**Product brief: indoor remote-controlled advertising blimp**

**Who needs it, and why**
- Exhibitors and event agencies want an advertisement that moves above a trade-show crowd.
- One person flies it by sight with ordinary hobby radio gear.

**What it must do**
- Carry 50 g of printed film, 25 g on each flank.
- Go ahead, back, up and down, and turn on the spot, even from a standstill.
- Reach at least 1.5 m/s in still air.
- Fly for at least 30 minutes of mixed flying on one charge.
- Hang level within 3 degrees at rest, with the advertisement on.
- Settle slowly when the drives stop, and never climb to the roof.
- Stop its drives if the radio signal is lost. One outside switch cuts all power.

**Limits**
- Inflated size: at most 2.4 m long, 1.1 m wide and 1.25 m high, so that it passes double doors.
- At most 1.2 kg in flight with the advertisement, because people stand below.
- Heated halls near sea level, 15 to 25 °C. Once filled, it must stand 10 K of warming without attention.
- On-board supply 4.8 V, rated 9.1 W at full throttle.

**What it must fit**
- Our helium hose, with its 8 mm nozzle.
- Our charger's 3.5 x 1.35 mm plug, pushed in with up to 10 N. Charging is done with the ship assembled.

**Volume and cost**
- 100 ships a year.
- Direct cost below 1,000 dollars a ship, with its share of the tooling.
- Processes and suppliers are open.

# The design

**What the gas can carry**

1. **Hull size.** Helium lifts about 1.04 kg per cubic metre at 20 °C. I choose a teardrop 2,100 mm long and 982 mm wide, which holds about 0.99 m³ and lifts 1,030 g.
   - The envelope comes to 678 g, the tail to 55 g, the gondola with its drives to 183 g, the nose pod to 10 g and the film to 50 g: 976 g in all.
   - The same form at 1.9 m lifts 1,030 x (1.9/2.1)³ = 763 g. Its skin still weighs 678 x (1.9/2.1)² = 555 g, and the other 298 g stay, so it can't fly.
   - At 2.4 m it would be 1.12 m wide and float about 1.5 kg. Both break the brief.

2. **Skin.** I use nylon knit with polyurethane film on both faces, 0.25 mm and 125 g/m². Plain polyurethane film of 0.08 mm, about 90 g/m², would save some 180 g over 5.2 m². It loses because it has no threads to hold a nick, and this ship is handled at every show. The price is a small lift reserve.

3. **Ten flat gores.** A gore must stretch slightly to become round, and the misfit grows with the square of its angle. Six gores would need (60/36)² = 2.8 times as much stretch. More than ten would add welding cost.
   - Each half is five gores with 6 mm laps. The halves meet at a 4 mm flange in the upright middle plane, and patches seal the tips.
   - The filling pressure is 100 Pa, and 10 K of warming adds an estimated 130 Pa. A lap then carries 230 Pa x 0.49 m = 113 N/m, or 0.02 MPa over 6 mm. The flange takes the same load in peel, 0.11 N/mm, so its weld must be peel-tested. I leave out a ballonet and a relief valve.

**Steering when there is no airspeed**

4. **Thrust, not rudders.** At 1.5 m/s the air's pressure is 0.5 x 1.2 x 1.5² = 1.35 Pa. A whole fin of 0.038 m² gives about 0.05 N, and nothing at a standstill. So the four fins are fixed: they steady the ship and don't steer it. Their tips, 462 mm from the axis, stay within the hull's radius and add nothing to its width.

5. **Two tilting propellers and a tail rotor.** The main pair turns from down through ahead to up.
   - Yaw by opposing the main pair would give 2 x 0.13 N x 0.194 m = 0.05 N·m and use up the forward thrust. One rotor in the lower fin, 768 mm behind the centre of buoyancy, gives 0.10 N·m.
   - The 0.13 N per propeller is an estimate still to be tested.
   - All three drives use the same small brushed motor and 90 mm propeller. At 1.2 mN·m and 9,380 rpm, each shaft delivers 1.2 W.
   - The main blades hang low, and their tips run at 44 m/s: bare, they could injure an eye. So each main propeller turns in a printed cage of hoops and spokes. An eye, 24 mm across, sinks 2.7 mm into its widest gap of 15.2 mm, and the blades stay at least 3 mm behind the bars. A thin finger can still reach them, so the gaps must be narrowed before release.
   - The rear half of each guard is part of the motor holder, and the front half is glued to it. A damaged main propeller is therefore changed with its outrigger. Both guards together take 10 g of the lift reserve. Thrust, level and the guards' stiffness in a knock must be tested with these on.
   - As they tilt, the guards reach 69 mm below the cross tube's axis, 21 mm deeper than at rest. A 40 mm foot of foam rod under the tub reaches 72 mm, so they turn clear of the floor when the ship has settled level on it. The foot weighs 0.4 g.
   - The tail rotor has no cage yet. Its tips run as fast, and the ring in the fin shields them only at the rim: an eye can still meet the blades from either side. Before release it needs a light grille on both faces, which takes some of the lift reserve, and yaw and level must be tested with these on.

6. **Tilt drive.** One 90-degree micro servo turns the cross tube through 180 degrees by a 36-tooth wheel and an 18-tooth pinion.
   - The thrust lines cross the tube's axis, so thrust doesn't load the tilt. The weight of motors, propellers and guards does: 2 x (5 g x 19.5 mm + 0.9 g x 39 mm + 4.8 g x 38 mm) is 6.2 N·mm, and the light holders add little. The geared servo gives 45 N·mm rated.
   - The tube is 6 x 0.3 mm aluminium 7075 in two halves. Each is a finished outrigger with motor and lead, keyed and clamped in the pinion's hub.
   - A 5 N knock at a guard's outer edge puts 5 x 200 / 7.3 = 137 MPa in the tube at its bush, well under the alloy's yield of about 500 MPa.

**Holding a gondola under a soft belly**

7. **Thin tub, stiff cradle.** The tub is 0.3 mm polystyrene and hangs on two hook-and-loop strips of 12 x 250 mm. Such a wall can't hold gears in mesh, so one printed cradle carries both bushes, the servo, the controller and the switch. A strut leads the charging plug's 10 N to the far floor corner.
   - The tape alone would hold 183 + 63 = 246 g above people's heads, and trimming peels it open. So a 1.2 mm nylon cord ties the gondola's front wall to a tab on the belly's seam, and stays tied while the rear end is peeled back.
   - The cord is knotted behind a flanged eyelet, which bears on 5 x 0.3 = 1.5 mm² of the wall. The gondola's 2.4 N gives 1.6 MPa there, and polystyrene yields at about 20 MPa. The jerk of a fall is to be tested.

8. **Trim.** 63 g of loose washers sit on a post inside the rear wall, about 120 mm ahead of the centre of buoyancy. The nose pod takes small washers when most of these come off.

**Power and leads**

9. **Supply.** Four nickel-metal-hydride cells give 4.8 V and 350 mAh for 29 g. Twice the capacity would take about 29 g of a 54 g lift reserve.
   - Full throttle draws 1.9 A x 4.8 V = 9.1 W.
   - The controller limits each motor to 0.83 A, below the 1 A of its plug.
   - Main leads run inside the cross tube. The tail lead runs along the belly in a 6 mm sleeve, with a plug at each end.

**Making 100 a year**

The cost aim rules out injection moulds for such small numbers.
- Gores, patches, fins and windows: laser cut flat. The gores are then laid on a welding saddle.
- Tub, fin holders and pod cap: vacuum formed in polystyrene over simple tools, so every wall has draft.
- Cradle, gears, motor holders, propeller guards, tail bridge, ballast pod and carrier: printed in PA12. The bush seats and the hub's tube seats are reamed afterwards.
- Cross tubes: sawn, with both notches milled in one set-up so that the motor stands square to the hub's key.
- Controller: a 50 x 50 mm FR4 board, whose sockets differ for each kind of lead.
- Bought: motors, propellers, servo, receiver, cells, switch, valves, bushes, washers and screws.

**Order of assembly**

1. Weld each half gore by gore, then its tip patches. Weld on the valves, join the halves and add the tether tabs.
2. Stick on the fin holders, the tail lead's sleeve and the ballast pod. Build the tail drive into the lower fin, then fit the fins and tie the stays.
3. Build the cradle on the bench with bushes, servo, gears and controller.
4. Drop it into the tub, screw it from below and stick on the foot. Push in the outriggers, each with its guard glued shut over the propeller, and tighten one clamp screw for each.
5. Fit switch, receiver, battery and weights, and plug in the leads.
6. Tie the gondola's safety cord to the hull, press the gondola onto the belly, connect the tail lead and trim.

For service, the gondola peels off and its cord is untied. One clamp screw and one plug free an outrigger.

**Check against the brief**

- 50 g of film: met at 1,013 hPa. The lift reserve without loose weights is 1,030 - 976 = 54 g, with the main propellers' guards and the safety cord on. The tail rotor's grilles must still come out of it. At 25 °C it is only 1,010 - 976 = 34 g.
- Movement from a standstill: ahead, back (motors reversed), up and turning are met by layout. Downward, the slipstream strikes the belly and loses thrust. This must be measured, and the propellers set further out if too little is left. The turning rate is to be tested.
- 1.5 m/s: to be tested. With an assumed drag coefficient of 0.15, drag is 1.35 x 0.76 x 0.15 = 0.15 N, against 0.26 N of thrust, less what the guards cost.
- 30 minutes: to be tested. 350 mAh at an estimated 0.5 A lasts 42 minutes.
- Level within 3 degrees: to be tested. The estimate is 1.7 degrees nose down at 20 °C, and about 2.8 with the extra washer for 15 °C. The guards have their part in both: 10 g of them, 230 mm ahead of the centre of buoyancy, in place of washers 120 mm ahead, tip the nose down by nearly half a degree.
- Settles slowly: met by trim. With 63 g of weights it is 9 g heavy at 20 °C. Never climbing isn't shown: gas 2.3 K warmer than the air swells the hull by 0.75 %, which lifts those 9 g. Its warming under lamps must be measured, and weights added to suit.
- Stop on lost signal: to be tested. The controller is meant to do it.
- One switch for everything: met. It breaks the pack's only supply, and carries 6 A against the fuse's 3.5 A.
- Size: met, at 2,130 x 985 x about 1,140 mm over pod and foot. The guards stay within that height as they tilt past.
- Mass: met without the gas. It is rated 980 g without film, and the pieces add up to 989 g, or 1,039 g with it. About 164 g of helium makes that 1,203 g. The buyer must say whether gas counts; if so, the hull must be smaller and lighter.
- 15 to 25 °C: met with pure helium, but only at normal air pressure. At 25 °C lift falls to about 1,010 g, and some weights come off. At 980 hPa it is then 1,010 x 980/1,013 = 977 g, which leaves 1 g for the tail's grilles: the skin must get lighter. At 15 °C it rises to about 1,048 g, and one more 22 g washer goes on.
- 10 K of warming: to be tested on a filled hull.
- 4.8 V and 9.1 W: four cells give the voltage. The power is an estimate with no margin, 3 x 0.6 A for the motors and 0.1 A for the rest. It must be measured, and full throttle capped lower if it is more.
- Hose, charging plug and hobby radio: the fits are met, with a soft 8 mm filling neck, a 3.8 mm socket round a 1.3 mm pin, open to the outside of the assembled ship, and 2.54 mm servo plugs. The plug's 10 N push is to be tested.
- Cost: not costed. A priced parts list with labour and tooling must be set against the 1,000 dollars. Flat cutting, vacuum forming, printing and a shared motor serve it.

Trade-offs that I accept:
- The lift reserve is only about 5 %, so hot or high halls may need the film left off. Up to 25 °C near sea level I don't accept that: it stays open until the skin is lighter.
- Flying without film needs 50 g more on the post, which tips the nose down by roughly 2 degrees more.
- The propellers hang 572 mm below the axis. Full thrust ahead raises the nose by about 6 degrees.
- Trimming means peeling back the gondola's rear end.

design.py (build123d, millimetres) builds the pieces and their assembly, and ends with product, the parts list, where each made piece names the folder of its shop programs. Its other words: bodies: what moves as one, the first standing still; joins: how the copies of a body hold; joints: a tree, each at 0 in the pose drawn; holds_by: the pair that keeps a setting, or hand, or load; stops: copies that meet at the end of a range; couples: gears, screws, belts and cables; cables: drawn only; order: each copy with the way it comes from, and how far; show: about six seconds of the product at work; yearly: how many are made in a year; spec: the ratings, loads, sizes and flows of such a product; drives: what moves each axis; tools: tool points with their payload; balances: it walks, flies, swims or balances. Part 1 of 3:

FILE: design.py
"""Indoor radio-controlled advertising blimp: envelope, four fins, gondola, two tilting propellers and a tail rotor."""
import functools
import math

from build123d import *


# Envelope. Stations run aft from the nose; heights start at the hull's axis.
HULL_LENGTH = 2100
HULL_ARCS = [(260, 36), (670, 24), (1065, 18), (1470, 12), (2050, 12), (2290, 14)]  # radius and turn of each arc of the meridian
# Each half is five gores, cut flat and lap welded, with a patch over their tips at each end; the halves are then welded at their flanges.
# Every welded edge is cut to the meridian's own length. The gores are drawn as the gas rounds them out.
# The cloth is 20-denier nylon knit (50 g a square metre) with 0.03 of white polyurethane film on each face: 125 g a square metre off the roll.
# The hull is filled to about 100 Pa. It gives a little, so that 10 K of warming adds only about 130 Pa, and it needs no ballonet.
SKIN = 0.25
CLOTH = 0.25  # polyurethane-coated cloth of the tabs and patches
GORES, GORE_LAP, JOGGLE = 10, 6, 0.5  # each lap steps in under the next gore, so the outside stays smooth
GORE_ANGLE = 360 / GORES
LAP_STATIONS, NOSE_PATCH_REAR, TAIL_PATCH_FRONT = (2, 2082), 4, 2074  # the laps end under the patches
SEAM = 4  # welded flange round the upright middle plane
SEAM_THICK = 0.2  # each half of it, as the welding die leaves it
BANDS = 7  # each long arc of the skin is laid out in so many even parts
TOP, LEFT, BELLY, RIGHT = 0, 90, 180, 270  # angles round the hull
TAB_WIDTH, TAB_FOOT, TAB_REACH, TAB_HOLE, TAB_STATIONS = 10, 70, 13, 3, (65, 500, 2050)  # tether tabs; the second holds the gondola's safety cord
DUMP_STATION, DUMP_AROUND, DUMP_BORE, DUMP_FLANGE, DUMP_HEIGHT = 1950, 360 - GORE_ANGLE / 2, 24, 48, 6  # in the fill valve's gore
FILL_STATION, FILL_AROUND, FILL_BORE, FILL_FLANGE, FILL_HEIGHT = 2016, 346, 8, 26, 18
VALVE_WALL, VALVE_FOOT, BEAD = 1.5, 0.8, 0.3

# Ballast pod under the nose, for a level keel; it is empty at full ballast, and takes a weight as the carrier's come off
POD_STATION, POD_D, POD_HEIGHT, POD_EDGE = 17, 66, 34, 10
CAP_MOUTH, CAP_WALL, CAP_DRAFT, CAP_PLAY = SEAM + 0.5, 0.3, 3, 0.3  # the cap ends just clear of the seam
DIMPLE_D, DIMPLE_FLOOR_D, DIMPLE_DEPTH, CAP_HOLE = 18, 11, 3, 3.4  # for the screw's head
POD_WALL, POD_RIM, POD_DECK, POD_DISH, POD_POST_D, POD_POST_BORE = 0.8, 7.5, 7, 0.8, 12.5, 10.5
POD_SCREW_SEAT = POD_HEIGHT - DIMPLE_DEPTH
POD_POST_TOP = POD_SCREW_SEAT - CAP_WALL
WEIGHT_D, WEIGHT_BORE, WEIGHT_THICK, WEIGHTS = 24, 13, 2.5, 0  # ISO 7089 M12 washers; the post takes up to eight
KEEPER_BORE, KEEPER_CORD = 12, 2
INSERT_D, INSERT_LENGTH = 4, 4

# Fins
FIN_FRONT, FIN_TIP_FRONT, FIN_REAR, FIN_TIP = 1560, 1617, 1850, 462
FIN_THICK = 1.5  # film-faced foam board of 225 g a square metre
FIN_LIFT = SEAM + 0.3  # the root stands over the seam
STAY_STATION, STAY_RADIUS, STAY_HOLE = 1702, 452, 2.5
EYELET_D, EYELET_LENGTH, EYELET_FLANGE_D, EYELET_FLANGE = 5, 2, 12, 0.5
HOLDER_STATION, HOLDER_LENGTH, HOLDER_LEG, HOLDER_WALL, HOLDER_DROOP = 1696, 180, 10, 0.3, 0.8
ROTOR_STATION, ROTOR_RADIUS, ROTOR_HOLE = 1741, 376, 105
RING_WALL, RING_DEPTH, PAD_REACH, PAD_WIDTH, ARM_THICK, BAND = 0.9, FIN_THICK + 1, 65, 18, 5, 2.7
LEAD_HOLE_AT, LEAD_HOLE_D = (-60, 5.5), 5  # from the rotor's axis
GLUE_LINE = 0.05
GUIDE_FRONT, GUIDE_REAR, GUIDE_D, GUIDE_WALL, GUIDE_AROUND = 925, 1545, 6, 0.25, 177.5  # the tail lead's plugs pass its bore
PATCH_STATIONS, PATCH_WIDTH, PATCH_FOOT, PATCH_BEND = (965, 1240, 1515), 25, 7, 0.5
BEDDING = 0.1

# Gondola. Its own frame lies on the belly: x aft, z up, pitched with the hull.
GONDOLA_STATION, GONDOLA_PITCH = 732, 5
TUB_DEPTH, TUB_FRONT, TUB_REAR, TUB_WIDTH = 118, -143, 62, 80  # at the floor
FRONT_LEAN, REAR_LEAN, SIDE_LEAN = 15, 39, 10
TUB_CORNER, TUB_EDGE, TUB_WALL = 32, 6, 0.3
RIM_FRONT, RIM_REAR, RIM_WIDTH, RIM_CORNER = -188, 174, 154, 44
PILE, STRIP_FRONT, STRIP_REAR, STRIP_WIDTH, STRIP_AROUND = 2.25, 605, 855, 12, 8.2  # hook-and-loop tape
FLOOR = TUB_WALL - TUB_DEPTH
PANE, PANE_GLUE, WINDOW_D, OVAL_LENGTH = 0.1, 0.1, 29, 67
PORTHOLE_X, OVAL_X, WINDOW_RISE = -61, 9, 79  # rises are measured up the wall from the floor
SCREEN_LOW, SCREEN_HIGH = 13, 89  # the windscreen's edges on the front wall
SCREEN_FOOT, SCREEN_HEAD, SCREEN_FOOT_R, SCREEN_HEAD_R = (29, 29), (84, 37), 16, 11  # its rear corners: rise, and reach behind the front wall
SWITCH_X, SWITCH_RISE, SWITCH_SCREWS, SWITCH_HOLE, SWITCH_TRAVEL, SWITCH_EARS = -97, 48, 40, 8, 3, 5
CHARGE_AT, CHARGE_HOLE = 11, 6  # the charging socket in the switch, above its slider
CORD_RISE, CORD_D = 108, 1.2  # the safety cord's eyelet sits in the front wall, above the windscreen
FOOT_D, FOOT_LENGTH = 20, 40  # under the cross tube; it keeps the propellers' guards off the floor as they tilt past

# Ballast on a post inside the rear wall, near the centre of buoyancy; the gondola's rear end peels off the belly to reach it
CARRIER_RISE, CARRIER_D, CARRIER_DECK, CARRIER_HEIGHT = 105, 44, 1, 27
BALLAST_D, BALLAST_THICK, BALLAST_COUNT, FINE_COUNT = 37, 3, 2, 3  # ISO 7093 M12 washers of 22 g, and trim weights of 6 g; the post takes a stack of 22

# Tilt axis
TUBE_X, TUBE_Z, TUBE_D, TUBE_WALL = 19, -87, 6, 0.3
MOTOR_Y, SOCKET_FLOOR, SOCKET_LENGTH, SOCKET_PLAY = 194, 6, 14, 0.12
TUBE_INNER = 10  # the tube is in two halves, each a finished unit with its motor and lead, which plug into the pinion's hub from outside
TUBE_LENGTH = MOTOR_Y - SOCKET_FLOOR - TUBE_INNER
NOTCH_WIDTH, NOTCH_LENGTH = 2, 4
KEY_TIP, KEY_HEIGHT = 2, 1.5  # from the tube's axis outward: each key reaches right through the tube's wall
BUSH_Y, BUSH_D, BUSH_BORE, BUSH_LENGTH, BUSH_FLANGE_D, BUSH_FLANGE, BUSH_TIGHT = 42, 8, 6.06, 9, 12, 1, 0.04  # from under the flange
WALL_HOLE, BOSS_D, BOSS_LENGTH = 8, 13, 8
HUB_D, END_PLAY, HUB_MOUTH, TROUGH_FLOOR = 12, 0.3, 0.8, 2.2
HUB_HALF = BUSH_Y - BUSH_LENGTH - END_PLAY
HUB_BORE, HUB_RELIEF = 6.05, 7  # reamed, so that the clamps grip with their slits still open; the reamer runs out in a wider length round the key
CLAMP_WIDTH, CLAMP_AT, CLAMP_SLIT, CLAMP_JAW, CLAMP_LUG = 9, 8, 1, 2.5, 7.5  # a slit clamp at each end of the hub
CLAMP_Y = HUB_HALF - CLAMP_WIDTH / 2
MODULE, PINION_TEETH, WHEEL_TEETH, BACKLASH = 1, 18, 36, 0.15  # coarse enough to print, and to run at a fixed centre distance
WHEEL_WIDTH, WHEEL_RIM, PINION_FACE = 5, 4, 6
LEAD_IN = 0.3

# Micro servo, 23 x 12 x 24, from the underside of its ears
SERVO_X = TUBE_X - MODULE * (PINION_TEETH + WHEEL_TEETH) / 2
SERVO_LENGTH, SERVO_WIDTH, SERVO_MIDDLE, SERVO_SCREWS, SERVO_EAR, SERVO_PLAY = 23, 12, 5.5, 28, 2, 0.2
SERVO_BELOW, SERVO_ABOVE, SERVO_BOSS, WHEEL_SEAT = 14, 6.5, 10, 11.5
HORN_TOP, HORN_THICK, HORN_SPAN, HORN_WIDTH, HORN_HUB_D, HORN_PLAY = 14.5, 1.5, 25, 4, 7, 0.15  # the servo's own two-armed horn
PINION_AT = WHEEL_SEAT - (PINION_FACE - WHEEL_WIDTH) / 2

# Cradle
WEB, RIB, PILOT, SCREW_HOLE, POST_D = 1, 1.2, 1.7, 2.4, 5.2  # walls; holes and posts for 2.2 tapping screws
TOWER_DEPTH, SIDE_RIB_Y, LOW_RIB, HIGH_RIB, REST_Y, REST_PLAY, EYE_BORE, POWDER_HOLE = 8, 29, 10, 14, 20.3, 0.5, 6.5, 6
FLOOR_SCREWS, FLOOR_PEGS, PEG_HOLE = [(5, -SIDE_RIB_Y), (5, SIDE_RIB_Y), (-88, 0)], [(SERVO_X, -SIDE_RIB_Y), (SERVO_X, SIDE_RIB_Y)], 3.2
SEAT_WIDTH, SEAT_LENGTH, SEAT_RIB, STRUT, SHOE_LENGTH, SHOE_HEIGHT = 10, SWITCH_SCREWS + 8, 5, 4, 10, 5  # the switch's seat and its strut
STRUT_X = SWITCH_X - (SEAT_WIDTH + STRUT) / 2

# Motors and propellers, from the motor's front face
MOTOR_D, MOTOR_FLATS, MOTOR_LENGTH, MOTOR_SHAFT, MOTOR_TABS = 12, 10, 15, 1, 4
PROP_D, PROP_PITCH, PROP_PLANE, PROP_NOSE, PROP_HUB, PROP_TIGHT = 90, 45, 12, 15, 5, 0.012
BLADE = [(1.5, 3.6, 1.6), (8, 7, 1.3), (16, 11, 1.1), (26, 12.5, 0.9), (36, 10.5, 0.8), (42, 7, 0.7), (PROP_D / 2, 2.5, 0.5)]  # radius, chord, thickness
PROP_ANGLES = (0, 90, 0)  # left, right and tail, at rest
# Guards of the main propellers: the hoops' inner radii, the bars' width and depth, the room from the blades' plane to each grille, and the arms' thickness
GUARD_HOOPS, GUARD_BAR, GUARD_DEPTH, GUARD_GAP, GUARD_ARM = (48, 32, 16), 0.8, 3, 6, 1.6
GUARD_NOSE = PROP_PLANE + GUARD_GAP + GUARD_DEPTH
MOTOR_DROP = 27  # from the tube's axis
SLEEVE_WALL, SLEEVE_PLAY, BARB, BARB_PLAY = 1.1, 0.15, 0.6, 0.3
CLIP_OPEN, CLIP_ARM, CLIP_FINGER, CLIP_RIB = 11.5, 3.6, 3, 2.8  # so much of the can stands out of its cup in the slipstream, between two arms and two ribbed fingers
CLIP_COLLAR, CLIP_SLOT, CLIP_ROOM = 1.5, 0.5, 1  # the collar's hold on the can, and the gaps beside and behind each arm

# Electrics
BOARD_X, BOARD_Z, BOARD_LENGTH, BOARD_WIDTH, BOARD_THICK, BOARD_HOLE, BOARD_PITCH = -58, -111, 50, 50, 1, 2.4, 21.5
BOARD_SCREWS, BOARD_PEGS = ([(side * BOARD_PITCH, side * hand * BOARD_PITCH) for side in (1, -1)] for hand in (1, -1))
# Each kind of lead has a plug that fits no other's socket: pins, pitch, hole, length, width, height, and the housing's middle off the pins
CONNECTORS = {"XT30": (2, 5, 1.8, 10.2, 5.2, 10.7, 0), "VH": (3, 3.96, 1.7, 11.8, 8.5, 10.9, -0.55), "PicoBlade": (2, 1.25, 0.5, 4.25, 3.2, 4.7, 0.45),
              "XH": (2, 2.5, 1, 7.4, 5.75, 7, -0.55), "PH": (3, 2, 0.75, 7.9, 4.5, 6, -0.55)}
SOCKET_BASE, PLUG_GRIP, PLUG_TIGHT = 1.2, 4, 0.02
SOCKETS = {"battery": (-20.5, 9, 270, "XT30"), "switch": (-19, -8, 270, "VH"), "left": (21, -15, 270, "PicoBlade"), "right": (21, -7, 270, "PicoBlade"),
           "tail": (21, 4, 270, "XH"), "throttle": (-5, 21, 0, "PH"), "yaw": (5, 21, 0, "PH")}  # x, y, turn, kind
BATTERY_X, CELLS, CELL_D, CELL_LENGTH, PACK_PAD = 44, 4, 10.5, 29, 24  # 2/3 AAA cells side by side, on the floor behind the cradle
RECEIVER_X, RECEIVER_RISE, RECEIVER_SIZE, AERIAL, FOAM_TAPE = -33, 70, (34, 18, 10), 80, 1
CHANNEL_XS, CHANNEL_DEPTH, SERVO_PLUG = (9, 3, -3), 7, (2.6, 7.9, 14)  # three pins at 2.54
COUPLING_STATION, COUPLING_RADIUS, COUPLING_SIZE = 1622, 382, (9, 5.4, 4.2)
OUTLET_RISE, OUTLET_Y, OUTLET_HOLE = 139, 15, 7.5  # the tail lead's second coupling lies on the rear wall, beside the hole for its pigtail
WIRE, SUPPLY_WIRE = 0.9, 1.8  # over the insulation: thin-wall 26 AWG, and 20 AWG

LOW = (Align.CENTER, Align.CENTER, Align.MIN)
HIGH = (Align.CENTER, Align.CENTER, Align.MAX)


def sin(degrees):
    return math.sin(math.radians(degrees))


def cos(degrees):
    return math.cos(math.radians(degrees))


def tan(degrees):
    return math.tan(math.radians(degrees))


def polar(radius, degrees):
    return (radius * cos(degrees), radius * sin(degrees))


# ---------------------------------------------------------------- the hull's form

@functools.cache
def hull_arcs():
    """Centre, radius, and first and last slope of each tangent arc of the meridian; the last one closes on the tail's tip."""
    arcs, x, r, slope = [], 0, 0, 90
    for radius, turn in HULL_ARCS:
        cx, cr = x + radius * sin(slope), r - radius * cos(slope)
        arcs.append((cx, cr, radius, slope, slope - turn))
        slope -= turn
        x, r = cx - radius * sin(slope), cr + radius * cos(slope)
    rest = HULL_LENGTH - x
    radius = (rest**2 + r**2) / (2 * (rest * sin(slope) + r * cos(slope)))
    cx, cr = x + radius * sin(slope), r - radius * cos(slope)
    return [*arcs, (cx, cr, radius, slope, -math.degrees(math.acos(-cr / radius)))]


def hull_at(station):
    """The hull's radius and slope at a station, and the radius of its meridian there."""
    cx, cr, radius = next(a[:3] for a in hull_arcs() if station <= a[0] - a[2] * sin(a[4]))
    slope = math.degrees(math.asin((cx - station) / radius))
    return cr + radius * cos(slope), slope, radius


def on_hull(station, around, lift=0):
    """A frame on the skin: x aft along the meridian, z outward."""
    r, slope, _ = hull_at(station)
    return Rot(around, 0, 0) * Pos(station, 0, r) * Rot(0, -slope, 0) * Pos(0, 0, lift)


def meridian(offset, front=0, rear=HULL_LENGTH):
    """Start, middle and end of each arc of the meridian between two stations, offset outward."""
    first, last = hull_at(front)[1], hull_at(rear)[1] if rear < HULL_LENGTH else -90
    spans = []
    for cx, cr, radius, start, end in hull_arcs():
        if cr < 0 and end == hull_arcs()[-1][4]:
            end = -math.degrees(math.acos(-cr / (radius + offset)))
        start, end = min(start, first), max(end, last)
        if start > end:
            spans.append([(cx - (radius + offset) * sin(s), cr + (radius + offset) * cos(s)) for s in (start, (start + end) / 2, end)])
    return spans


def half_section(offset):
    with BuildSketch() as section:
        with BuildLine():
            spans = meridian(offset)
            for span in spans:
                ThreePointArc(*span)
            Line(spans[-1][-1], spans[0][0])
        make_face()
    return section.sketch


@functools.cache
def hull_body(offset):
    with BuildPart() as hull:
        revolve(half_section(offset), Axis.X)
    return hull.part


GONDOLA = Pos(GONDOLA_STATION, 0, -hull_at(GONDOLA_STATION)[0]) * Rot(0, GONDOLA_PITCH, 0)
TILT = Pos((GONDOLA * Pos(TUBE_X, 0, TUBE_Z)).position)
DUMP, FILL = on_hull(DUMP_STATION, DUMP_AROUND), on_hull(FILL_STATION, FILL_AROUND)
VALVE_HOLES = [(DUMP_STATION, DUMP_AROUND, DUMP_BORE), (FILL_STATION, FILL_AROUND, FILL_BORE)]
POD = on_hull(POD_STATION, BELLY)


# ---------------------------------------------------------------- envelope

def skin_line(offset, front, rear):
    """The meridian between two stations, with its long arcs in bands."""
    first, *flank = (Edge.make_three_point_arc(*span) for span in meridian(offset, front, rear))
    return [first, *(arc.trim(k / BANDS, (k + 1) / BANDS) for arc in flank for k in range(BANDS))]


def skin_section(outer, inner, front=0, rear=HULL_LENGTH, around=TOP):
    """What lies between two offsets from the meridian and between two stations, at one angle round the hull."""
    outside, inside = skin_line(outer, front, rear), skin_line(inner, front, rear)
    ends = [Edge.make_line(outside[k] @ t, inside[k] @ t) for k, t in ((0, 0), (-1, 1))]
    return Rot(around + 90, 0, 0) * Face(Wire([*outside, *inside, *ends]))


def gore_lap():
    """A strip of even width along the edge of a gore that starts at the top."""
    with BuildPart() as lap:
        revolve(skin_section(-SKIN, -2 * SKIN, *LAP_STATIONS, GORE_ANGLE / 2), Axis.X, GORE_ANGLE)
        with Locations(Rot(GORE_ANGLE, 0, 0) * Pos(0, JOGGLE, 0)):
            Box(HULL_LENGTH, JOGGLE + GORE_LAP, HULL_LENGTH, align=(Align.MIN, Align.MAX, Align.CENTER), mode=Mode.INTERSECT)
    return lap.part


def make_gore():
    """It runs from nose to tail; the next gore is welded onto its lap."""
    with BuildPart() as gore:
        revolve(skin_section(0, -SKIN), Axis.X, GORE_ANGLE)
        add(gore_lap())
    return gore.part


def make_starting_gore():
    """The first of each half, whose plain edge is turned up as the flange."""
    with BuildPart() as gore:
        add(make_gore())
        extrude(skin_section(SEAM, -SKIN / 2), SEAM_THICK, dir=(0, -1, 0))
    return gore.part


def make_closing_gore():
    """The last of a half: it ends at y = 0, with the flange in place of a lap."""
    with BuildPart() as gore:
        revolve(skin_section(0, -SKIN, around=-GORE_ANGLE), Axis.X, GORE_ANGLE)
        extrude(skin_section(SEAM, -SKIN / 2), SEAM_THICK, dir=(0, 1, 0))
    return gore.part


def make_valve_gore():
    with BuildPart() as gore:
        add(make_closing_gore())
        for station, around, bore in VALVE_HOLES:
            with Locations(on_hull(station, around)):
                Cylinder(bore / 2, 10, mode=Mode.SUBTRACT)
    return gore.part


def half_shell(outer, inner, front, rear, clear):
    """The left half of a shell round the hull, which stays so far clear of the middle plane."""
    with BuildPart() as shell:
        revolve(skin_section(outer, inner, front, rear), Axis.X, 180)
        with Locations((HULL_LENGTH / 2, -clear, 0)):
            Box(2 * HULL_LENGTH, HULL_LENGTH, HULL_LENGTH, align=(Align.CENTER, Align.MIN, Align.CENTER), mode=Mode.SUBTRACT)
    return shell.part


def end_patch(front, rear):
    """A half disc that seals the tips of one half's gores; its straight edge is turned up on their flanges"""
    with BuildPart() as patch:
        add(half_shell(SEAM, 0, front, rear, SEAM_THICK))
        add(half_shell(2 * SEAM, SKIN, max(front - 1, 0), min(rear + 1, HULL_LENGTH), 2 * SEAM_THICK), mode=Mode.SUBTRACT)
    return patch.part


def make_nose_patch():
    return end_patch(0, NOSE_PATCH_REAR)


def make_tail_patch():
    return end_patch(TAIL_PATCH_FRONT, HULL_LENGTH)


def make_tether_tab():
    with BuildPart() as tab:
        with BuildSketch():
            with BuildLine():
                half, eye = TAB_WIDTH / 2, TAB_REACH - TAB_WIDTH / 2
                Polyline((half, eye), (TAB_FOOT / 2, SEAM / 2), (TAB_FOOT / 2, 0), (-TAB_FOOT / 2, 0), (-TAB_FOOT / 2, SEAM / 2), (-half, eye))
                ThreePointArc((-half, eye), (0, TAB_REACH), (half, eye))
            make_face()
            with Locations((0, eye)):
                Circle(TAB_HOLE / 2, mode=Mode.SUBTRACT)
        extrude(amount=CLOTH)
    return tab.part


def valve_body(place, bore, flange, height):
    """A soft valve neck, whose flange lies on the skin."""
    with BuildPart() as valve:
        Cylinder(flange / 2, 2 * height)
        add(place.inverse() * hull_body(VALVE_FOOT), mode=Mode.INTERSECT)
        Cylinder(bore / 2 + VALVE_WALL, 2 * height)
        add(place.inverse() * hull_body(0), mode=Mode.SUBTRACT)
        Cylinder(bore / 2, 4 * height, mode=Mode.SUBTRACT)
        chamfer(valve.faces().sort_by(Axis.Z)[-1].inner_wires()[0].edges(), LEAD_IN)
    return valve.part


def valve_plug(bore):
    """A hollow stopper with a pull lug. Its bead squeezes the neck's wall by a fifth."""
    outer, inner = bore / 2, bore / 2 - 1.2
    with BuildPart() as plug:
        with BuildSketch(Plane.XZ):
            with BuildLine():
                Polyline((outer, -1.5), (outer, 0), (inner, 0), (inner, -5), (outer - LEAD_IN, -5), (outer, LEAD_IN - 5), (outer, -3.5))
                ThreePointArc((outer, -3.5), (outer + BEAD, -2.5), (outer, -1.5))
            make_face()
        revolve(axis=Axis.Z)
        with BuildSketch():
            Circle(bore / 2 + VALVE_WALL)
            with Locations((bore / 2 + 3, 0)):
                RectangleRounded(10, 7, 3)
        extrude(amount=1.5)
    return plug.part


def make_dump_valve():
    return valve_body(DUMP, DUMP_BORE, DUMP_FLANGE, DUMP_HEIGHT)


def make_dump_plug():
    return valve_plug(DUMP_BORE)


def make_fill_valve():
    return valve_body(FILL, FILL_BORE, FILL_FLANGE, FILL_HEIGHT)


def make_fill_plug():
    return valve_plug(FILL_BORE)


def make_ballast_pod():
    """A dish that lies on the nose and bridges the seam, with a hollow post for the trim weights."""
    nose, rim, deck, post = HULL_ARCS[0][0], POD_D / 2 - CAP_WALL - CAP_PLAY, WEIGHT_BORE / 2 + 1.5, POD_POST_D / 2
    with BuildPart() as pod:
        with BuildSketch(Plane.XZ):
            with BuildLine():
                sag = lambda r, lift=0: (r, math.sqrt((nose + lift) ** 2 - r**2) - nose)
                ThreePointArc(sag(0), sag(POD_D / 4), sag(rim))
                Polyline(sag(rim), (rim, POD_RIM - LEAD_IN), (rim - LEAD_IN, POD_RIM), (rim - POD_WALL, POD_RIM), sag(rim - POD_WALL, POD_DISH))
                ThreePointArc(sag(rim - POD_WALL, POD_DISH), sag(POD_D / 4, POD_DISH), sag(deck, POD_DISH))
                Polyline(sag(deck, POD_DISH), (deck, POD_DECK), (post, POD_DECK), (post, POD_POST_TOP - 1), (post - 1, POD_POST_TOP), (0, POD_POST_TOP), (0, 0))
            make_face()
        revolve(axis=Axis.Z)
        with BuildSketch(Plane.XZ):
            end, low = sag(rim - POD_WALL / 2, POD_DISH - 0.1)
            Polygon((-end, low), (0, POD_DISH - 0.1), (end, low), (end, POD_DECK - 1.5), (-end, POD_DECK - 1.5), align=None)
        extrude(amount=1 + POD_DISH, both=True)
        with Locations((0, 0, SEAM + 0.5)):
            Box(POD_D + 2, 2, 10, align=HIGH, mode=Mode.SUBTRACT)  # tunnel for the seam
        with Locations((0, 0, POD_POST_TOP - 2 * INSERT_LENGTH - WEB)):
            Cylinder(POD_POST_BORE / 2, POD_POST_TOP, align=HIGH, mode=Mode.SUBTRACT)
        with Locations((0, 0, POD_POST_TOP)):
            Cylinder(INSERT_D / 2, 2 * INSERT_LENGTH, align=HIGH, mode=Mode.SUBTRACT)
    return pod.part


def cap_body(inset, foot):
    """The cap's drafted form, less an inset all round, down to the height foot."""
    top, floor, side = POD_HEIGHT - inset, POD_SCREW_SEAT - inset, lambda z: (POD_D / 2 - inset - (z - CAP_MOUTH) * tan(CAP_DRAFT), z)
    lip, toe = ((d / 2 + inset / 3, z) for d, z in ((DIMPLE_D, top), (DIMPLE_FLOOR_D, floor)))
    with BuildPart() as cap:
        with BuildSketch(Plane.XZ) as section:
            Polygon((0, foot), side(foot), side(top), lip, toe, (0, floor), align=None)
            for corner, radius in ((side(top), POD_EDGE - inset), (lip, 2 - inset), (toe, 2 + inset)):
                fillet(section.vertices().sort_by_distance((*corner, 0))[0], radius)
        revolve(axis=Axis.Z)
    return cap.part


def make_pod_cap():
    """It slips over the pod's rim, and its dimple is screwed down on the post."""
    with BuildPart() as cap:
        add(cap_body(0, CAP_MOUTH))
        add(cap_body(CAP_WALL, 0), mode=Mode.SUBTRACT)
        Hole(CAP_HOLE / 2)
    return cap.part


def make_weight_keeper():
    """A rubber ring, rolled down the post onto the weights."""
    with BuildPart() as keeper:
        Torus((KEEPER_BORE + KEEPER_CORD) / 2, KEEPER_CORD / 2, align=LOW)
    return keeper.part


def washer(d, thick):
    with BuildPart() as weight:
        Cylinder(d / 2, thick, align=LOW)
        Hole(WEIGHT_BORE / 2)
    return weight.part


def make_ballast_weight():
    return washer(BALLAST_D, BALLAST_THICK)


def make_trim_weight():
    return washer(WEIGHT_D, WEIGHT_THICK)


def make_insert():
    with BuildPart() as insert:
        Cylinder(INSERT_D / 2, INSERT_LENGTH, align=HIGH)
        Hole((INSERT_D - 1) / 2)
    return insert.part


def make_guide_tube():
    with BuildPart() as tube:
        with BuildLine() as path:
            for span in meridian(GUIDE_D / 2, GUIDE_FRONT, GUIDE_REAR):
                ThreePointArc(*span)
        with BuildSketch(Plane(path.wire() @ 0, z_dir=path.wire() % 0)):
            Circle(GUIDE_D / 2)
            Circle(GUIDE_D / 2 - GUIDE_WALL, mode=Mode.SUBTRACT)
        sweep(path=path.wire())
    return tube.part


PATCH_ARCH, PATCH_DROOP = GUIDE_D / 2 + GLUE_LINE, 1  # the feet fall away with the skin


def make_guide_patch():
    """A strip of coated cloth that arches over the guide tube."""
    leg, knee, drop = PATCH_ARCH + CLOTH, PATCH_BEND + CLOTH, PATCH_FOOT * tan(PATCH_DROOP)
    with BuildPart() as patch:
        with BuildSketch(Plane.YZ):
            with BuildLine():
                for inset in (0, CLOTH):
                    Line((leg + PATCH_BEND + PATCH_FOOT, inset - drop), (leg + PATCH_BEND, inset))
                    CenterArc((leg + PATCH_BEND, knee), knee - inset, 180, 90)
                    Line((PATCH_ARCH + inset, knee), (PATCH_ARCH + inset, GUIDE_D / 2))
                    CenterArc((0, GUIDE_D / 2), PATCH_ARCH + inset, 0, 90)
                Line((leg + PATCH_BEND + PATCH_FOOT, -drop), (leg + PATCH_BEND + PATCH_FOOT, CLOTH - drop))
                Line((0, GUIDE_D / 2 + PATCH_ARCH), (0, GUIDE_D / 2 + leg))
            make_face()
            mirror(about=Plane.YZ)
        extrude(amount=PATCH_WIDTH / 2, both=True)
    return patch.part


# ---------------------------------------------------------------- tail

def make_fin():
    """Built from the hull's axis at the leading edge's station; the root follows the skin."""
    root = hull_at(FIN_FRONT)[0]
    with BuildPart() as fin:
        with BuildSketch():
            Polygon((0, 0), (FIN_REAR - FIN_FRONT, 0), (FIN_REAR - FIN_FRONT, FIN_TIP), (FIN_TIP_FRONT - FIN_FRONT, FIN_TIP), (0, root), align=None)
            with Locations((-FIN_FRONT, 0)):
                add(half_section(FIN_LIFT), mode=Mode.SUBTRACT)
            with Locations((STAY_STATION - FIN_FRONT, STAY_RADIUS)):
                Circle(EYELET_D / 2 + 2 * GLUE_LINE, mode=Mode.SUBTRACT)
        extrude(amount=FIN_THICK)
    return fin.part


def make_lower_fin():
    with BuildPart() as fin:
        add(make_fin())
        with Locations((ROTOR_STATION - FIN_FRONT, ROTOR_RADIUS)):
            Hole(ROTOR_HOLE / 2 + RING_WALL + 2 * GLUE_LINE)
            with Locations((LEAD_HOLE_AT[0], -LEAD_HOLE_AT[1])):
                Hole(LEAD_HOLE_D / 2)
    return fin.part


def make_stay_eyelet():
    """Glued into the fin, it keeps the stays from cutting the foam."""
    with BuildPart() as eyelet:
        Cylinder(EYELET_FLANGE_D / 2, EYELET_FLANGE, align=HIGH)
        Cylinder(EYELET_D / 2, EYELET_LENGTH, align=LOW)
        Hole(STAY_HOLE / 2)
        chamfer(eyelet.edges().filter_by(GeomType.CIRCLE).group_by(Axis.Z)[-1], LEAD_IN)
    return eyelet.part


def holder_ridge(inset):
    """The square corner between skin and fin, curved to the meridian; its foot falls away with the skin."""
    radius, leg = hull_at(HOLDER_STATION)[2], 2 * HOLDER_LEG
    with BuildPart() as ridge:
        with BuildSketch(Plane.YZ) as section:
            Polygon((inset, inset), (leg, inset - leg * tan(HOLDER_DROOP)), (leg, leg), (inset, leg), align=None)
            fillet(section.vertices().sort_by_distance((0, 0, 0))[0], 1.3 - inset)
        revolve(axis=Axis((0, 0, -radius), (0, 1, 0)), revolution_arc=math.degrees(0.55 * HOLDER_LENGTH / radius))
        mirror(about=Plane.YZ)
    return ridge.part


def make_fin_holder():
    """A thin angle: one leg lies on the skin, one against the fin. Both are trimmed in one plane."""
    with BuildPart() as holder:
        add(holder_ridge(0))
        add(holder_ridge(HOLDER_WALL), mode=Mode.SUBTRACT)
        with BuildSketch(Plane.YZ):
            Polygon((-5, -5), (HOLDER_LEG + 5, -5), (-5, HOLDER_LEG + 5), align=None)
        extrude(amount=HOLDER_LENGTH / 2, both=True, mode=Mode.INTERSECT)
    return holder.part


def motor_section(offset):
    with BuildSketch() as section:
        Circle(MOTOR_D / 2 + offset)
        Rectangle(2 * MOTOR_D, MOTOR_FLATS + 2 * offset, mode=Mode.INTERSECT)
    return section.sketch


def motor_clip(length):
    """An open clip. The motor goes in from the front between two fingers, stops on a ledge in a shallow cup, and two barbed arms close over its face at z = 0.
    A collar on the fingers takes the can's side loads off the arms; it bridges them, and stops them before they are bent too far."""
    mouth, flat = 1.8, MOTOR_FLATS / 2 + SLEEVE_PLAY
    collar, over_arms = Plane.XY.offset(-CLIP_COLLAR), 2 * (flat + SLEEVE_WALL)
    with BuildPart() as clip:
        extrude(Pos(0, 0, mouth) * motor_section(SLEEVE_PLAY + SLEEVE_WALL), -length - mouth)
        with BuildSketch(collar):
            RectangleRounded(CLIP_ARM + 2 * (CLIP_SLOT + WEB), over_arms + 2 * (CLIP_ROOM + WEB), WEB)
        extrude(amount=CLIP_COLLAR + mouth)
        extrude(Pos(0, 0, mouth) * motor_section(SLEEVE_PLAY), -MOTOR_LENGTH - mouth, mode=Mode.SUBTRACT)
        extrude(motor_section(-0.5), -length, mode=Mode.SUBTRACT)
        chamfer(clip.faces().sort_by(Axis.Z)[-1].inner_wires()[0].edges().filter_by(GeomType.CIRCLE), LEAD_IN)
        with BuildSketch(Plane.XY.offset(-CLIP_OPEN)):
            with GridLocations(CLIP_ARM + MOTOR_D, CLIP_FINGER + MOTOR_D, 2, 2):
                Rectangle(MOTOR_D, MOTOR_D)
        extrude(amount=CLIP_OPEN - CLIP_COLLAR, mode=Mode.SUBTRACT)
        with BuildSketch(collar):
            Rectangle(CLIP_ARM + 2 * CLIP_SLOT, over_arms + 2 * CLIP_ROOM)
            Rectangle(CLIP_ARM, over_arms, mode=Mode.SUBTRACT)
        extrude(amount=CLIP_COLLAR + mouth, mode=Mode.SUBTRACT)
        with BuildSketch(Plane.YZ):
            tip = MOTOR_FLATS / 2 - BARB
            Polygon((tip, BARB_PLAY), (flat, BARB_PLAY), (flat, mouth), (tip, BARB_PLAY + 0.2), align=None)
            mirror(about=Plane.YZ)
        extrude(amount=CLIP_ARM / 2, both=True)
        with BuildSketch(Plane.XZ):
            back = MOTOR_D / 2 + SLEEVE_PLAY + SLEEVE_WALL / 2
            Polygon((back, -MOTOR_LENGTH), (back + CLIP_RIB, -MOTOR_LENGTH + 2), (back + CLIP_RIB, -CLIP_OPEN + 2), (back, mouth), align=None)
            mirror(about=Plane.YZ)
        extrude(amount=CLIP_FINGER / 2, both=True)
    return clip.part


def make_tail_bridge():
    """A ring lines the fin's hole; two arms behind it carry the motor. A hollow spigot clocks it and passes the lead"""
    back, inner, root, foot = -FIN_THICK / 2, ROTOR_HOLE / 2, MOTOR_D / 2 + 0.5, -PROP_PLANE - MOTOR_LENGTH - WEB
    with BuildPart() as bridge:
        with BuildSketch(Plane.XY.offset(back)):
            RectangleRounded(2 * PAD_REACH, PAD_WIDTH, 3)
            Circle(inner + RING_WALL + 1)
            Circle(inner, mode=Mode.SUBTRACT)
        extrude(amount=-RING_WALL)
        with BuildSketch(Plane.XY.offset(back)):
            Circle(inner + RING_WALL)
            Circle(inner, mode=Mode.SUBTRACT)
            with Locations(LEAD_HOLE_AT):
                Circle(LEAD_HOLE_D / 2 - 0.1)
        extrude(amount=RING_DEPTH)
        chamfer([face.outer_wire().edge() for face in bridge.faces().group_by(Axis.Z)[-1]], LEAD_IN)
        with BuildSketch(Plane.XZ):
            Polygon((root, foot), (root + BAND, foot), (root + 3 * BAND, -PROP_PLANE - 7), (inner + 2, -7.5), (PAD_REACH - 2, back - RING_WALL), (PAD_REACH - 2, back),
                    (inner + 0.2, back), (inner + 0.2, -3), (root, -PROP_PLANE - 2), align=None)
            mirror(about=Plane.YZ)
        extrude(amount=ARM_THICK / 2, both=True)
        with BuildSketch(Plane.XY.offset(foot)):  # a band round the clip's cup takes the arms' load
            Circle(MOTOR_D / 2 + BAND)
            add(motor_section(SLEEVE_PLAY + SLEEVE_WALL / 2), mode=Mode.SUBTRACT)
        extrude(amount=MOTOR_LENGTH + WEB - CLIP_OPEN)
        with Locations((0, 0, -PROP_PLANE)):
            add(motor_clip(MOTOR_LENGTH + WEB))
        with Locations(LEAD_HOLE_AT):
            Cylinder(1.5, 8, mode=Mode.SUBTRACT)
    return bridge.part


def lead_plug_section(offset):
    """Two bevelled corners key it."""
    _, width, height = COUPLING_SIZE
    with BuildSketch(Plane.YZ) as section:
        with Locations((0, height / 2)):
            Rectangle(width - 1.2 + 2 * offset, height - 1.2 + 2 * offset)
        chamfer(section.vertices().group_by(Axis.Y)[-1], 0.6)
    return section.sketch


def make_lead_coupling():
    """The socket of a two-pole plug in the tail lead, open toward -x."""
    with BuildPart() as socket:
        Box(*COUPLING_SIZE, align=LOW)
        extrude(lead_plug_section(0), COUPLING_SIZE[0], dir=(-1, 0, 0), mode=Mode.SUBTRACT)
    return socket.part


def make_lead_plug():
    with BuildPart() as plug:
        extrude(lead_plug_section(PLUG_TIGHT), COUPLING_SIZE[0] / 2 + PLUG_GRIP, dir=(-1, 0, 0))
    return plug.part


# ---------------------------------------------------------------- gondola

LEFT_WALL = Plane((0, -TUB_WIDTH / 2, -TUB_DEPTH), (1, 0, 0), (0, -cos(SIDE_LEAN), -sin(SIDE_LEAN))).location
RIGHT_WALL = Plane((0, TUB_WIDTH / 2, -TUB_DEPTH), (-1, 0, 0), (0, cos(SIDE_LEAN), -sin(SIDE_LEAN))).location
FRONT_WALL = Plane((TUB_FRONT, 0, -TUB_DEPTH), (0, 1, 0), (cos(FRONT_LEAN), 0, sin(FRONT_LEAN))).location
REAR_WALL = Plane((TUB_REAR, 0, -TUB_DEPTH), (sin(REAR_LEAN), 0, cos(REAR_LEAN)), (-cos(REAR_LEAN), 0, sin(REAR_LEAN))).location
SWITCH = LEFT_WALL * Pos(SWITCH_X, SWITCH_RISE)
OUTLET = REAR_WALL * Pos(OUTLET_RISE, OUTLET_Y)
CORD_EYE = FRONT_WALL * Pos(0, CORD_RISE, TUB_WALL) * Rot(180, 0, 0)  # z outward; the eyelet's flange lies inside
FOOT = Pos(TUBE_X, 0, -TUB_DEPTH)


@functools.cache
def tub_body(inset):
    """The tub's drafted form, less an inset all round; it runs up past the rim."""
    low, high = inset - TUB_DEPTH, 25
    flare = lambda z, lean: (z + TUB_DEPTH) * tan(lean) - inset / cos(lean)
    with BuildPart() as tub:
        with BuildSketch(Plane.XZ):
            Polygon((TUB_FRONT - flare(low, FRONT_LEAN), low), (TUB_REAR + flare(low, REAR_LEAN), low),
                    (TUB_REAR + flare(high, REAR_LEAN), high), (TUB_FRONT - flare(high, FRONT_LEAN), high), align=None)
        extrude(amount=RIM_WIDTH, both=True)
        with BuildSketch(Plane.YZ):
            bottom, top = (TUB_WIDTH / 2 + flare(z, SIDE_LEAN) for z in (low, high))
            Polygon((-bottom, low), (bottom, low), (top, high), (-top, high), align=None)
        extrude(amount=RIM_REAR - RIM_FRONT, both=True, mode=Mode.INTERSECT)
        fillet(tub.edges().group_by(Axis.Z)[1], TUB_CORNER - inset)
        fillet(tub.faces().sort_by(Axis.Z)[0].edges(), TUB_EDGE - inset)
    return tub.part


def rim_body(lift):
    """What lies within the rim's outline and no further than lift from the belly."""
    with BuildPart() as rim:
        with BuildSketch(Plane.XY.offset(-15)):
            with Locations(((RIM_FRONT + RIM_REAR) / 2, 0)):
                RectangleRounded(RIM_REAR - RIM_FRONT, RIM_WIDTH, RIM_CORNER)
        extrude(amount=45)
        add(GONDOLA.inverse() * hull_body(lift), mode=Mode.INTERSECT)
    return rim.part


def make_tub():
    with BuildPart() as tub:
        add(tub_body(0))
        add(rim_body(2 * PILE + TUB_WALL))  # the rim is dished to the belly
        add(tub_body(TUB_WALL), mode=Mode.SUBTRACT)
        add(GONDOLA.inverse() * hull_body(2 * PILE), mode=Mode.SUBTRACT)
        with Locations(Pos(TUBE_X, 0, TUBE_Z) * Rot(90, 0, 0)):
            Cylinder(WALL_HOLE / 2, RIM_WIDTH, mode=Mode.SUBTRACT)
        with Locations(SWITCH):
            Cylinder(SWITCH_HOLE / 2, 4, mode=Mode.SUBTRACT)
            with GridLocations(0, SWITCH_SCREWS, 1, 2):
                Cylinder(SCREW_HOLE / 2, 4, mode=Mode.SUBTRACT)
            with Locations((0, CHARGE_AT)):
                Cylinder(CHARGE_HOLE / 2, 4, mode=Mode.SUBTRACT)
        with Locations(OUTLET):
            Cylinder(OUTLET_HOLE / 2, 4, mode=Mode.SUBTRACT)
        with Locations(CORD_EYE):
            Cylinder(EYELET_D / 2 + 2 * GLUE_LINE, 4, mode=Mode.SUBTRACT)
        for places, d in ((FLOOR_SCREWS, SCREW_HOLE), (FLOOR_PEGS, PEG_HOLE)):
            with Locations(*((x, y, FLOOR) for x, y in places)):
                Cylinder(d / 2, 4, mode=Mode.SUBTRACT)
    return tub.part


def make_ballast_carrier():
    """A hollow post for the weights. Its foot spans the flat of the rear wall, and leads their load into the tub's stiff corners"""
    post, bore = POD_POST_D / 2, POD_POST_BORE / 2
    with BuildPart() as carrier:
        with BuildSketch(Plane.XZ):
            Polygon((bore, 0), (CARRIER_D / 2, 0), (CARRIER_D / 2, CARRIER_DECK), (post, CARRIER_DECK), (post, CARRIER_HEIGHT - 1),
                    (post - LEAD_IN, CARRIER_HEIGHT), (bore, CARRIER_HEIGHT), align=None)
        revolve(axis=Axis.Z)
    return carrier.part


def fastening_strip(lift):
    """One half of a length of hook-and-loop tape, about the hull's axis."""
    (inner,), (outer,) = meridian(lift, STRIP_FRONT, STRIP_REAR), meridian(lift + PILE, STRIP_FRONT, STRIP_REAR)
    sweep_angle = math.degrees(STRIP_WIDTH / hull_at(GONDOLA_STATION)[0])
    with BuildPart() as strip:
        with BuildSketch(Plane.XZ.rotated((-sweep_angle / 2, 0, 0))):
            with BuildLine():
                ThreePointArc(*inner)
                ThreePointArc(*outer)
                Line(inner[0], outer[0])
                Line(inner[-1], outer[-1])
            make_face()
        revolve(axis=Axis.X, revolution_arc=sweep_angle)
    return strip.part


def make_loop_strip():
    return fastening_strip(0)


def make_hook_strip():
    return fastening_strip(PILE)


def make_landing_foot():
    """A length of foam rod, stuck under the tub's floor."""
    with BuildPart() as foot:
        Cylinder(FOOT_D / 2, FOOT_LENGTH, align=HIGH)
    return foot.part


def make_porthole():
    with BuildPart() as pane:
        Cylinder(WINDOW_D / 2, PANE, align=LOW)
    return pane.part


def make_oval_window():
    with BuildPart() as pane:
        with BuildSketch():
            SlotOverall(OVAL_LENGTH, WINDOW_D)
        extrude(amount=PANE)
    return pane.part


def screen_profile():
    """The windscreen seen from the side, in the front wall's frame: rounded at the head, and cut back at the foot."""
    with BuildSketch(Plane.YZ) as profile:
        Polygon((SCREEN_LOW, -1), (SCREEN_HIGH, -1), (SCREEN_HIGH, 0), SCREEN_HEAD, SCREEN_FOOT, (SCREEN_LOW, 0), align=None)
        for corner, radius in ((SCREEN_HEAD, SCREEN_HEAD_R), (SCREEN_FOOT, SCREEN_FOOT_R)):
            fillet(profile.vertices().sort_by_distance((*corner, 0))[0], radius)
    return profile.sketch


def make_windscreen():
    """Dark film that wraps round both front corners."""
    with BuildPart() as screen:
        extrude(screen_profile(), TUB_WIDTH, both=True)
        add(FRONT_WALL.inverse() * tub_body(-PANE), mode=Mode.INTERSECT)
        add(FRONT_WALL.inverse() * tub_body(0), mode=Mode.SUBTRACT)
    return screen.part


SERVO = Pos(SERVO_X, 0, TUBE_Z) * Rot(90, 0, 0)
SERVO_HOLES = [(0, SERVO_MIDDLE + way * SERVO_SCREWS / 2) for way in (-1, 1)]
TOWER_TOP = TUBE_Z + SERVO_HOLES[1][1] + 3
EYE = Pos(SERVO_X, TOWER_DEPTH / 2, TOWER_TOP + EYE_BORE / 2)
BOARD = Pos(BOARD_X, 0, BOARD_Z)

def make_cradle():
    """One ribbed frame for both bushes, the servo, the controller and the switch. It is built up on the bench, drops onto two holes in the tub's floor and is screwed from below"""
    post_y, tower, front, board_front = BUSH_Y - BOSS_LENGTH, SERVO_WIDTH + 2 * (SERVO_PLAY + RIB), FLOOR_SCREWS[-1][0], BOARD_X - BOARD_PITCH
    floor, axis = Plane.XY.offset(FLOOR), Pos(TUBE_X, 0, TUBE_Z) * Rot(90, 0, 0)
    with BuildPart() as cradle:
        with BuildSketch(floor):
            with Locations((TUBE_X + BOSS_D / 2, 0)):
                Rectangle(TUBE_X - SERVO_X + (BOSS_D + tower) / 2, 2 * post_y, align=(Align.MAX, Align.CENTER))
            for side in (-1, 1):
                corner = (board_front, side * BOARD_PITCH)
                for end in ((SERVO_X, side * BOARD_PITCH), (front, 0)):
                    SlotCenterPoint((Vector(corner) + Vector(end)) / 2, end, POST_D + 2)
                SlotCenterPoint(((front + STRUT_X) / 2, side * post_y / 2), (front, 0), POST_D)
        extrude(amount=WEB)
        # a box beam joins both posts, and ribs tie the servo's tower to it
        with BuildSketch(floor):
            with Locations((SERVO_X, 0)):
                Rectangle(RIB, 2 * SIDE_RIB_Y + RIB)
            with Locations(*((TUBE_X, side * SIDE_RIB_Y) for side in (-1, 1))):
                Rectangle(TUBE_X - SERVO_X, RIB, align=(Align.MAX, Align.CENTER))
            with Locations(*FLOOR_SCREWS):
                Circle(POST_D / 2)
        extrude(amount=LOW_RIB)
        with BuildSketch(floor):
            with Locations((TUBE_X, 0)):
                Rectangle(BOSS_D, 2 * post_y)
            with Locations((TUBE_X, RIB / 2), (TUBE_X, TOWER_DEPTH - RIB / 2)):
                Rectangle(TUBE_X - SERVO_X, RIB, align=(Align.MAX, Align.CENTER))
        extrude(amount=HIGH_RIB)
        # two posts with the seats of the bushes, and two rests that hold the pinion in line until the tubes are in
        for side in (-1, 1):
            post = Plane((TUBE_X, side * post_y, TUBE_Z), (1, 0, 0), (0, -1, 0))
            with BuildSketch(post):
                Rectangle(BOSS_D, TUBE_Z - FLOOR, align=(Align.CENTER, Align.MAX))
            extrude(amount=-side * RIB)
            with BuildSketch(post):
                Circle(BOSS_D / 2)
            extrude(amount=-side * BOSS_LENGTH)
            with BuildSketch(Plane.YZ.offset(TUBE_X)):
                Polygon((side * post_y, FLOOR + WEB), (side * (post_y + RIB), FLOOR + WEB), (side * BUSH_Y, TUBE_Z - BOSS_D / 2 + 1), (side * post_y, TUBE_Z - BOSS_D / 2 + 1), align=None)
            extrude(amount=RIB / 2, both=True)
            with BuildSketch(post.offset(side * (post_y - REST_Y))):
                with Locations((0, -HUB_D / 4)):
                    Rectangle(HUB_D + 2.4, TUBE_Z - FLOOR - HUB_D / 4, align=(Align.CENTER, Align.MAX))
                Circle(HUB_D / 2 + REST_PLAY, mode=Mode.SUBTRACT)
            extrude(amount=RIB / 2, both=True)
        # a strut leads the charging plug's push from the switch's ribbed seat to a shoe in the floor's far corner
        head, foot = (SWITCH * Pos(STRUT_X - SWITCH_X, CHARGE_AT)).position, Vector(STRUT_X, TUB_WIDTH / 2, FLOOR + WEB)
        with BuildSketch(Plane(foot, (1, 0, 0), head - foot)):
            Rectangle(STRUT, STRUT)
        extrude(amount=(head - foot).length + STRUT)
        with Locations((STRUT_X, TUB_WIDTH / 2, FLOOR)):
            Box(SHOE_LENGTH, TUB_WIDTH - 2 * post_y, SHOE_HEIGHT, align=LOW)
        with Locations(SWITCH * Pos(-SEAT_WIDTH / 2, SEAT_LENGTH / 2)):
            Box(RIB, SWITCH_RISE + SEAT_LENGTH, SEAT_RIB, align=(Align.MAX, Align.MAX, Align.MAX))
        add(tub_body(TUB_WALL), mode=Mode.INTERSECT)
        with BuildSketch(Plane(SWITCH).offset(-TUB_WALL)):
            Rectangle(SEAT_WIDTH, SEAT_LENGTH)
            RectangleRounded(CHARGE_HOLE, SWITCH_HOLE, WEB, mode=Mode.SUBTRACT)
            with Locations((0, CHARGE_AT)):
                Circle(CHARGE_HOLE / 2, mode=Mode.SUBTRACT)
            with GridLocations(0, SWITCH_SCREWS, 1, 2):
                Circle(SCREW_HOLE / 2, mode=Mode.SUBTRACT)
        extrude(amount=-RIB)
        with Locations(axis):
            Cylinder(BUSH_D / 2, RIM_WIDTH, mode=Mode.SUBTRACT)
        for side in (-1, 1):
            with Locations(Pos(TUBE_X, side * BUSH_Y, TUBE_Z) * Rot(side * 90, 0, 0)):
                Cone(BUSH_D / 2 + LEAD_IN, BUSH_D / 2, LEAD_IN, align=LOW, mode=Mode.SUBTRACT)
        with Locations((TUBE_X, 0, FLOOR + WEB)):
            Box(BOSS_D - 2 * WEB, 2 * (post_y - RIB), HIGH_RIB - 2 * WEB, align=LOW, mode=Mode.SUBTRACT)
            with GridLocations(0, 2 * (post_y - BOSS_D / 2), 1, 2):  # the powder runs out here
                Cylinder(POWDER_HOLE / 2, WEB, align=HIGH, mode=Mode.SUBTRACT)
        # the servo's tower is a closed box, whose pocket sets the gears' centre distance; an eye on top keeps the motors' leads off the gears
        with Locations((SERVO_X, TOWER_DEPTH / 2, FLOOR)):
            Box(tower, TOWER_DEPTH, TOWER_TOP - FLOOR, align=LOW)
            Box(tower - 2 * RIB, TOWER_DEPTH - 2 * RIB, TUBE_Z + SERVO_HOLES[0][1] - 3 - FLOOR, align=LOW, mode=Mode.SUBTRACT)
        with BuildSketch(Plane(SERVO)):
            with Locations((0, SERVO_MIDDLE)):
                Rectangle(SERVO_WIDTH + 2 * SERVO_PLAY, SERVO_LENGTH + 2 * SERVO_PLAY)
            with Locations(*SERVO_HOLES):
                Circle(PILOT / 2)
        extrude(amount=-TOWER_DEPTH, mode=Mode.SUBTRACT)
        with BuildSketch(Plane(SERVO)):
            with Locations((0, SERVO_MIDDLE)):
                Rectangle(SERVO_WIDTH + 2 * (SERVO_PLAY + LEAD_IN), SERVO_LENGTH + 2 * (SERVO_PLAY + LEAD_IN))
        extrude(amount=-LEAD_IN, taper=45, mode=Mode.SUBTRACT)
        with BuildSketch(Plane(EYE.position, (0, 1, 0), (1, 0, 0))):
            Circle(EYE_BORE / 2 + WEB)
            with Locations((0, -EYE_BORE / 2)):
                Rectangle(TOWER_DEPTH - RIB, RIB)
            Circle(EYE_BORE / 2 - 0.1, mode=Mode.SUBTRACT)
        extrude(amount=RIB, both=True)
        # four posts under the controller
        with Locations(BOARD):
            with Locations(*BOARD_SCREWS, *BOARD_PEGS):
                Cylinder(POST_D / 2, BOARD_Z - FLOOR, align=HIGH)
            with Locations(*BOARD_PEGS):
                Cone(BOARD_HOLE / 2 - 0.1, BOARD_HOLE / 2 - 0.4, 2.5, align=LOW)
            with Locations(*BOARD_SCREWS):
                Cylinder(PILOT / 2, BOARD_Z - FLOOR, align=HIGH, mode=Mode.SUBTRACT)
        with Locations(floor):
            with Locations(*FLOOR_SCREWS):
                Cylinder(PILOT / 2, LOW_RIB, align=LOW, mode=Mode.SUBTRACT)
            with Locations(*FLOOR_PEGS):
                Cone(PEG_HOLE / 2 - 0.4, PEG_HOLE / 2 - 0.05, WEB, align=HIGH)
    return cradle.part


# ---------------------------------------------------------------- tilt axis

def make_cross_tube():
    """One half, along x. A notch in the top of each end clocks the motor holder to the hub."""
    with BuildPart() as tube:
        with BuildSketch(Plane.YZ):
            Circle(TUBE_D / 2)
            Circle(TUBE_D / 2 - TUBE_WALL, mode=Mode.SUBTRACT)
        extrude(amount=TUBE_LENGTH / 2, both=True)
        with BuildSketch():
            with GridLocations(TUBE_LENGTH, 0, 2, 1):
                SlotOverall(2 * NOTCH_LENGTH, NOTCH_WIDTH)
        extrude(amount=TUBE_D, mode=Mode.SUBTRACT)
    return tube.part


def make_bush():
    """A stock flanged plastic bush, 6 x 8 x 10 to ISO 3547. The flange's shoulder lies at z = 0."""
    bore, seat, flange = BUSH_BORE / 2, (BUSH_D + BUSH_TIGHT) / 2, BUSH_FLANGE_D / 2
    with BuildPart() as bush:
        with BuildSketch(Plane.XZ):
            Polygon((bore, LEAD_IN - BUSH_FLANGE), (bore + LEAD_IN, -BUSH_FLANGE), (flange, -BUSH_FLANGE), (flange, 0), (seat, 0), (seat, BUSH_LENGTH - LEAD_IN),
                    (seat - LEAD_IN, BUSH_LENGTH), (bore, BUSH_LENGTH), align=None)
        revolve(axis=Axis.Z)
    return bush.part


def gear_outline(teeth):
    """Involute teeth of 20 degrees, the first on +x."""
    pitch = MODULE * teeth / 2
    base, tip, root = pitch * cos(20), pitch + MODULE, pitch - 1.25 * MODULE
    involute = lambda r: math.degrees(math.tan(math.acos(base / r)) - math.acos(base / r))
    half = lambda r: 90 / teeth - math.degrees(BACKLASH / pitch / 2) + involute(pitch) - involute(max(r, base))
    foot = max(base, root)
    with BuildSketch() as outline:
        with BuildLine():
            for k in range(teeth):
                at, step = 360 * k / teeth, 360 / teeth
                for way in (-1, 1):
                    ThreePointArc(*(polar(r, at + way * half(r)) for r in (foot, pitch, tip)))
                    if foot > root:
                        Line(polar(root, at + way * half(root)), polar(foot, at + way * half(root)))
                ThreePointArc(*(polar(tip, at + way * half(tip)) for way in (-1, 0, 1)))
                ThreePointArc(*(polar(root, a) for a in (at + half(root), at + step / 2, at + step - half(root))))
        make_face()
    return outline.sketch


def make_tilt_pinion():
    """Pinion and hub in one, along z, with +y up. Each half tube stops on the trough's floor, is clocked by a key and clamped; its lead leaves by the trough"""
    bore = TUBE_D / 2 + SOCKET_PLAY
    with BuildPart() as pinion:
        Cylinder(HUB_D / 2, 2 * HUB_HALF)
        extrude(Pos(0, 0, PINION_AT) * gear_outline(PINION_TEETH), PINION_FACE, dir=(0, 0, 1))
        with Locations(*((0, CLAMP_JAW, side * CLAMP_Y) for side in (-1, 1))):
            Box(CLAMP_AT + 3, CLAMP_JAW + CLAMP_LUG, CLAMP_WIDTH, align=(Align.MIN, Align.MAX, Align.CENTER))
        with BuildSketch(Plane.XZ.offset(TROUGH_FLOOR)):
            Rectangle(2 * bore, 2 * TUBE_INNER)
        extrude(amount=-HUB_D, mode=Mode.SUBTRACT)
        for side in (-1, 1):
            with Locations(Rot(0 if side > 0 else 180, 0, 0)):
                with Locations((0, 0, TUBE_INNER)):
                    Cylinder(bore, HUB_RELIEF, align=LOW, mode=Mode.SUBTRACT)
                    Cylinder(HUB_BORE / 2, HUB_HALF, align=LOW, mode=Mode.SUBTRACT)
                with Locations((0, 0, HUB_HALF)):
                    Cone(HUB_BORE / 2, bore + HUB_MOUTH / 2, HUB_MOUTH, align=HIGH, mode=Mode.SUBTRACT)
            with Locations((0, KEY_TIP, side * (TUBE_INNER + (NOTCH_LENGTH - NOTCH_WIDTH / 2) / 2))):
                Box(NOTCH_WIDTH - 2 * SOCKET_PLAY, KEY_HEIGHT, NOTCH_LENGTH - NOTCH_WIDTH / 2, align=(Align.CENTER, Align.MIN, Align.CENTER))
            with Locations((0, 0, side * CLAMP_Y)):
                Box(2 * HUB_D, CLAMP_SLIT, CLAMP_WIDTH, align=(Align.MIN, Align.CENTER, Align.CENTER), mode=Mode.SUBTRACT)
            with Locations((-1, -CLAMP_SLIT / 2, side * (HUB_HALF - CLAMP_WIDTH - CLAMP_SLIT / 2))):  # this cut frees the jaw
                Box(2 * HUB_D, HUB_D, CLAMP_SLIT, align=(Align.MIN, Align.MIN, Align.CENTER), mode=Mode.SUBTRACT)
            with Locations(Pos(CLAMP_AT, 0, side * CLAMP_Y) * Rot(-90, 0, 0)):
                Cylinder(PILOT / 2, 2 * HUB_D, mode=Mode.SUBTRACT)
                Cylinder(SCREW_HOLE / 2, HUB_D, align=LOW, mode=Mode.SUBTRACT)
    return pinion.part


def horn_outline(play):
    with BuildSketch() as outline:
        SlotOverall(HORN_SPAN + 2 * play, HORN_WIDTH + 2 * play)
        Circle(HORN_HUB_D / 2 + play)
    return outline.sketch


def make_servo_wheel():
    """Its pocket keys it on the servo's horn, and the horn's own screw holds both"""
    depth = HORN_TOP - WHEEL_SEAT
    with BuildPart() as wheel:
        extrude(gear_outline(WHEEL_TEETH), WHEEL_WIDTH, dir=(0, 0, 1))
        Cylinder(MODULE * WHEEL_TEETH / 2 - WHEEL_RIM, depth - HORN_THICK, align=LOW, mode=Mode.SUBTRACT)
        extrude(horn_outline(HORN_PLAY), depth, mode=Mode.SUBTRACT)
        Hole(SCREW_HOLE / 2)
        with PolarLocations(-SERVO_HOLES[0][1], 2, 90):  # a driver reaches the servo's lower screw through these
            Hole(3.5)
    return wheel.part


def guard_grille():
    """Three hoops on six spokes, open in the middle. An eye, 24 across, sinks less than 3 between them."""
    with BuildSketch() as grille:
        for radius in GUARD_HOOPS:
            Circle(radius + GUARD_BAR)
            Circle(radius, mode=Mode.SUBTRACT)
        with PolarLocations(GUARD_HOOPS[-1] + GUARD_BAR / 2, 6):
            Rectangle(GUARD_HOOPS[0] - GUARD_HOOPS[-1], GUARD_BAR, align=(Align.MIN, Align.CENTER))
    return grille.sketch
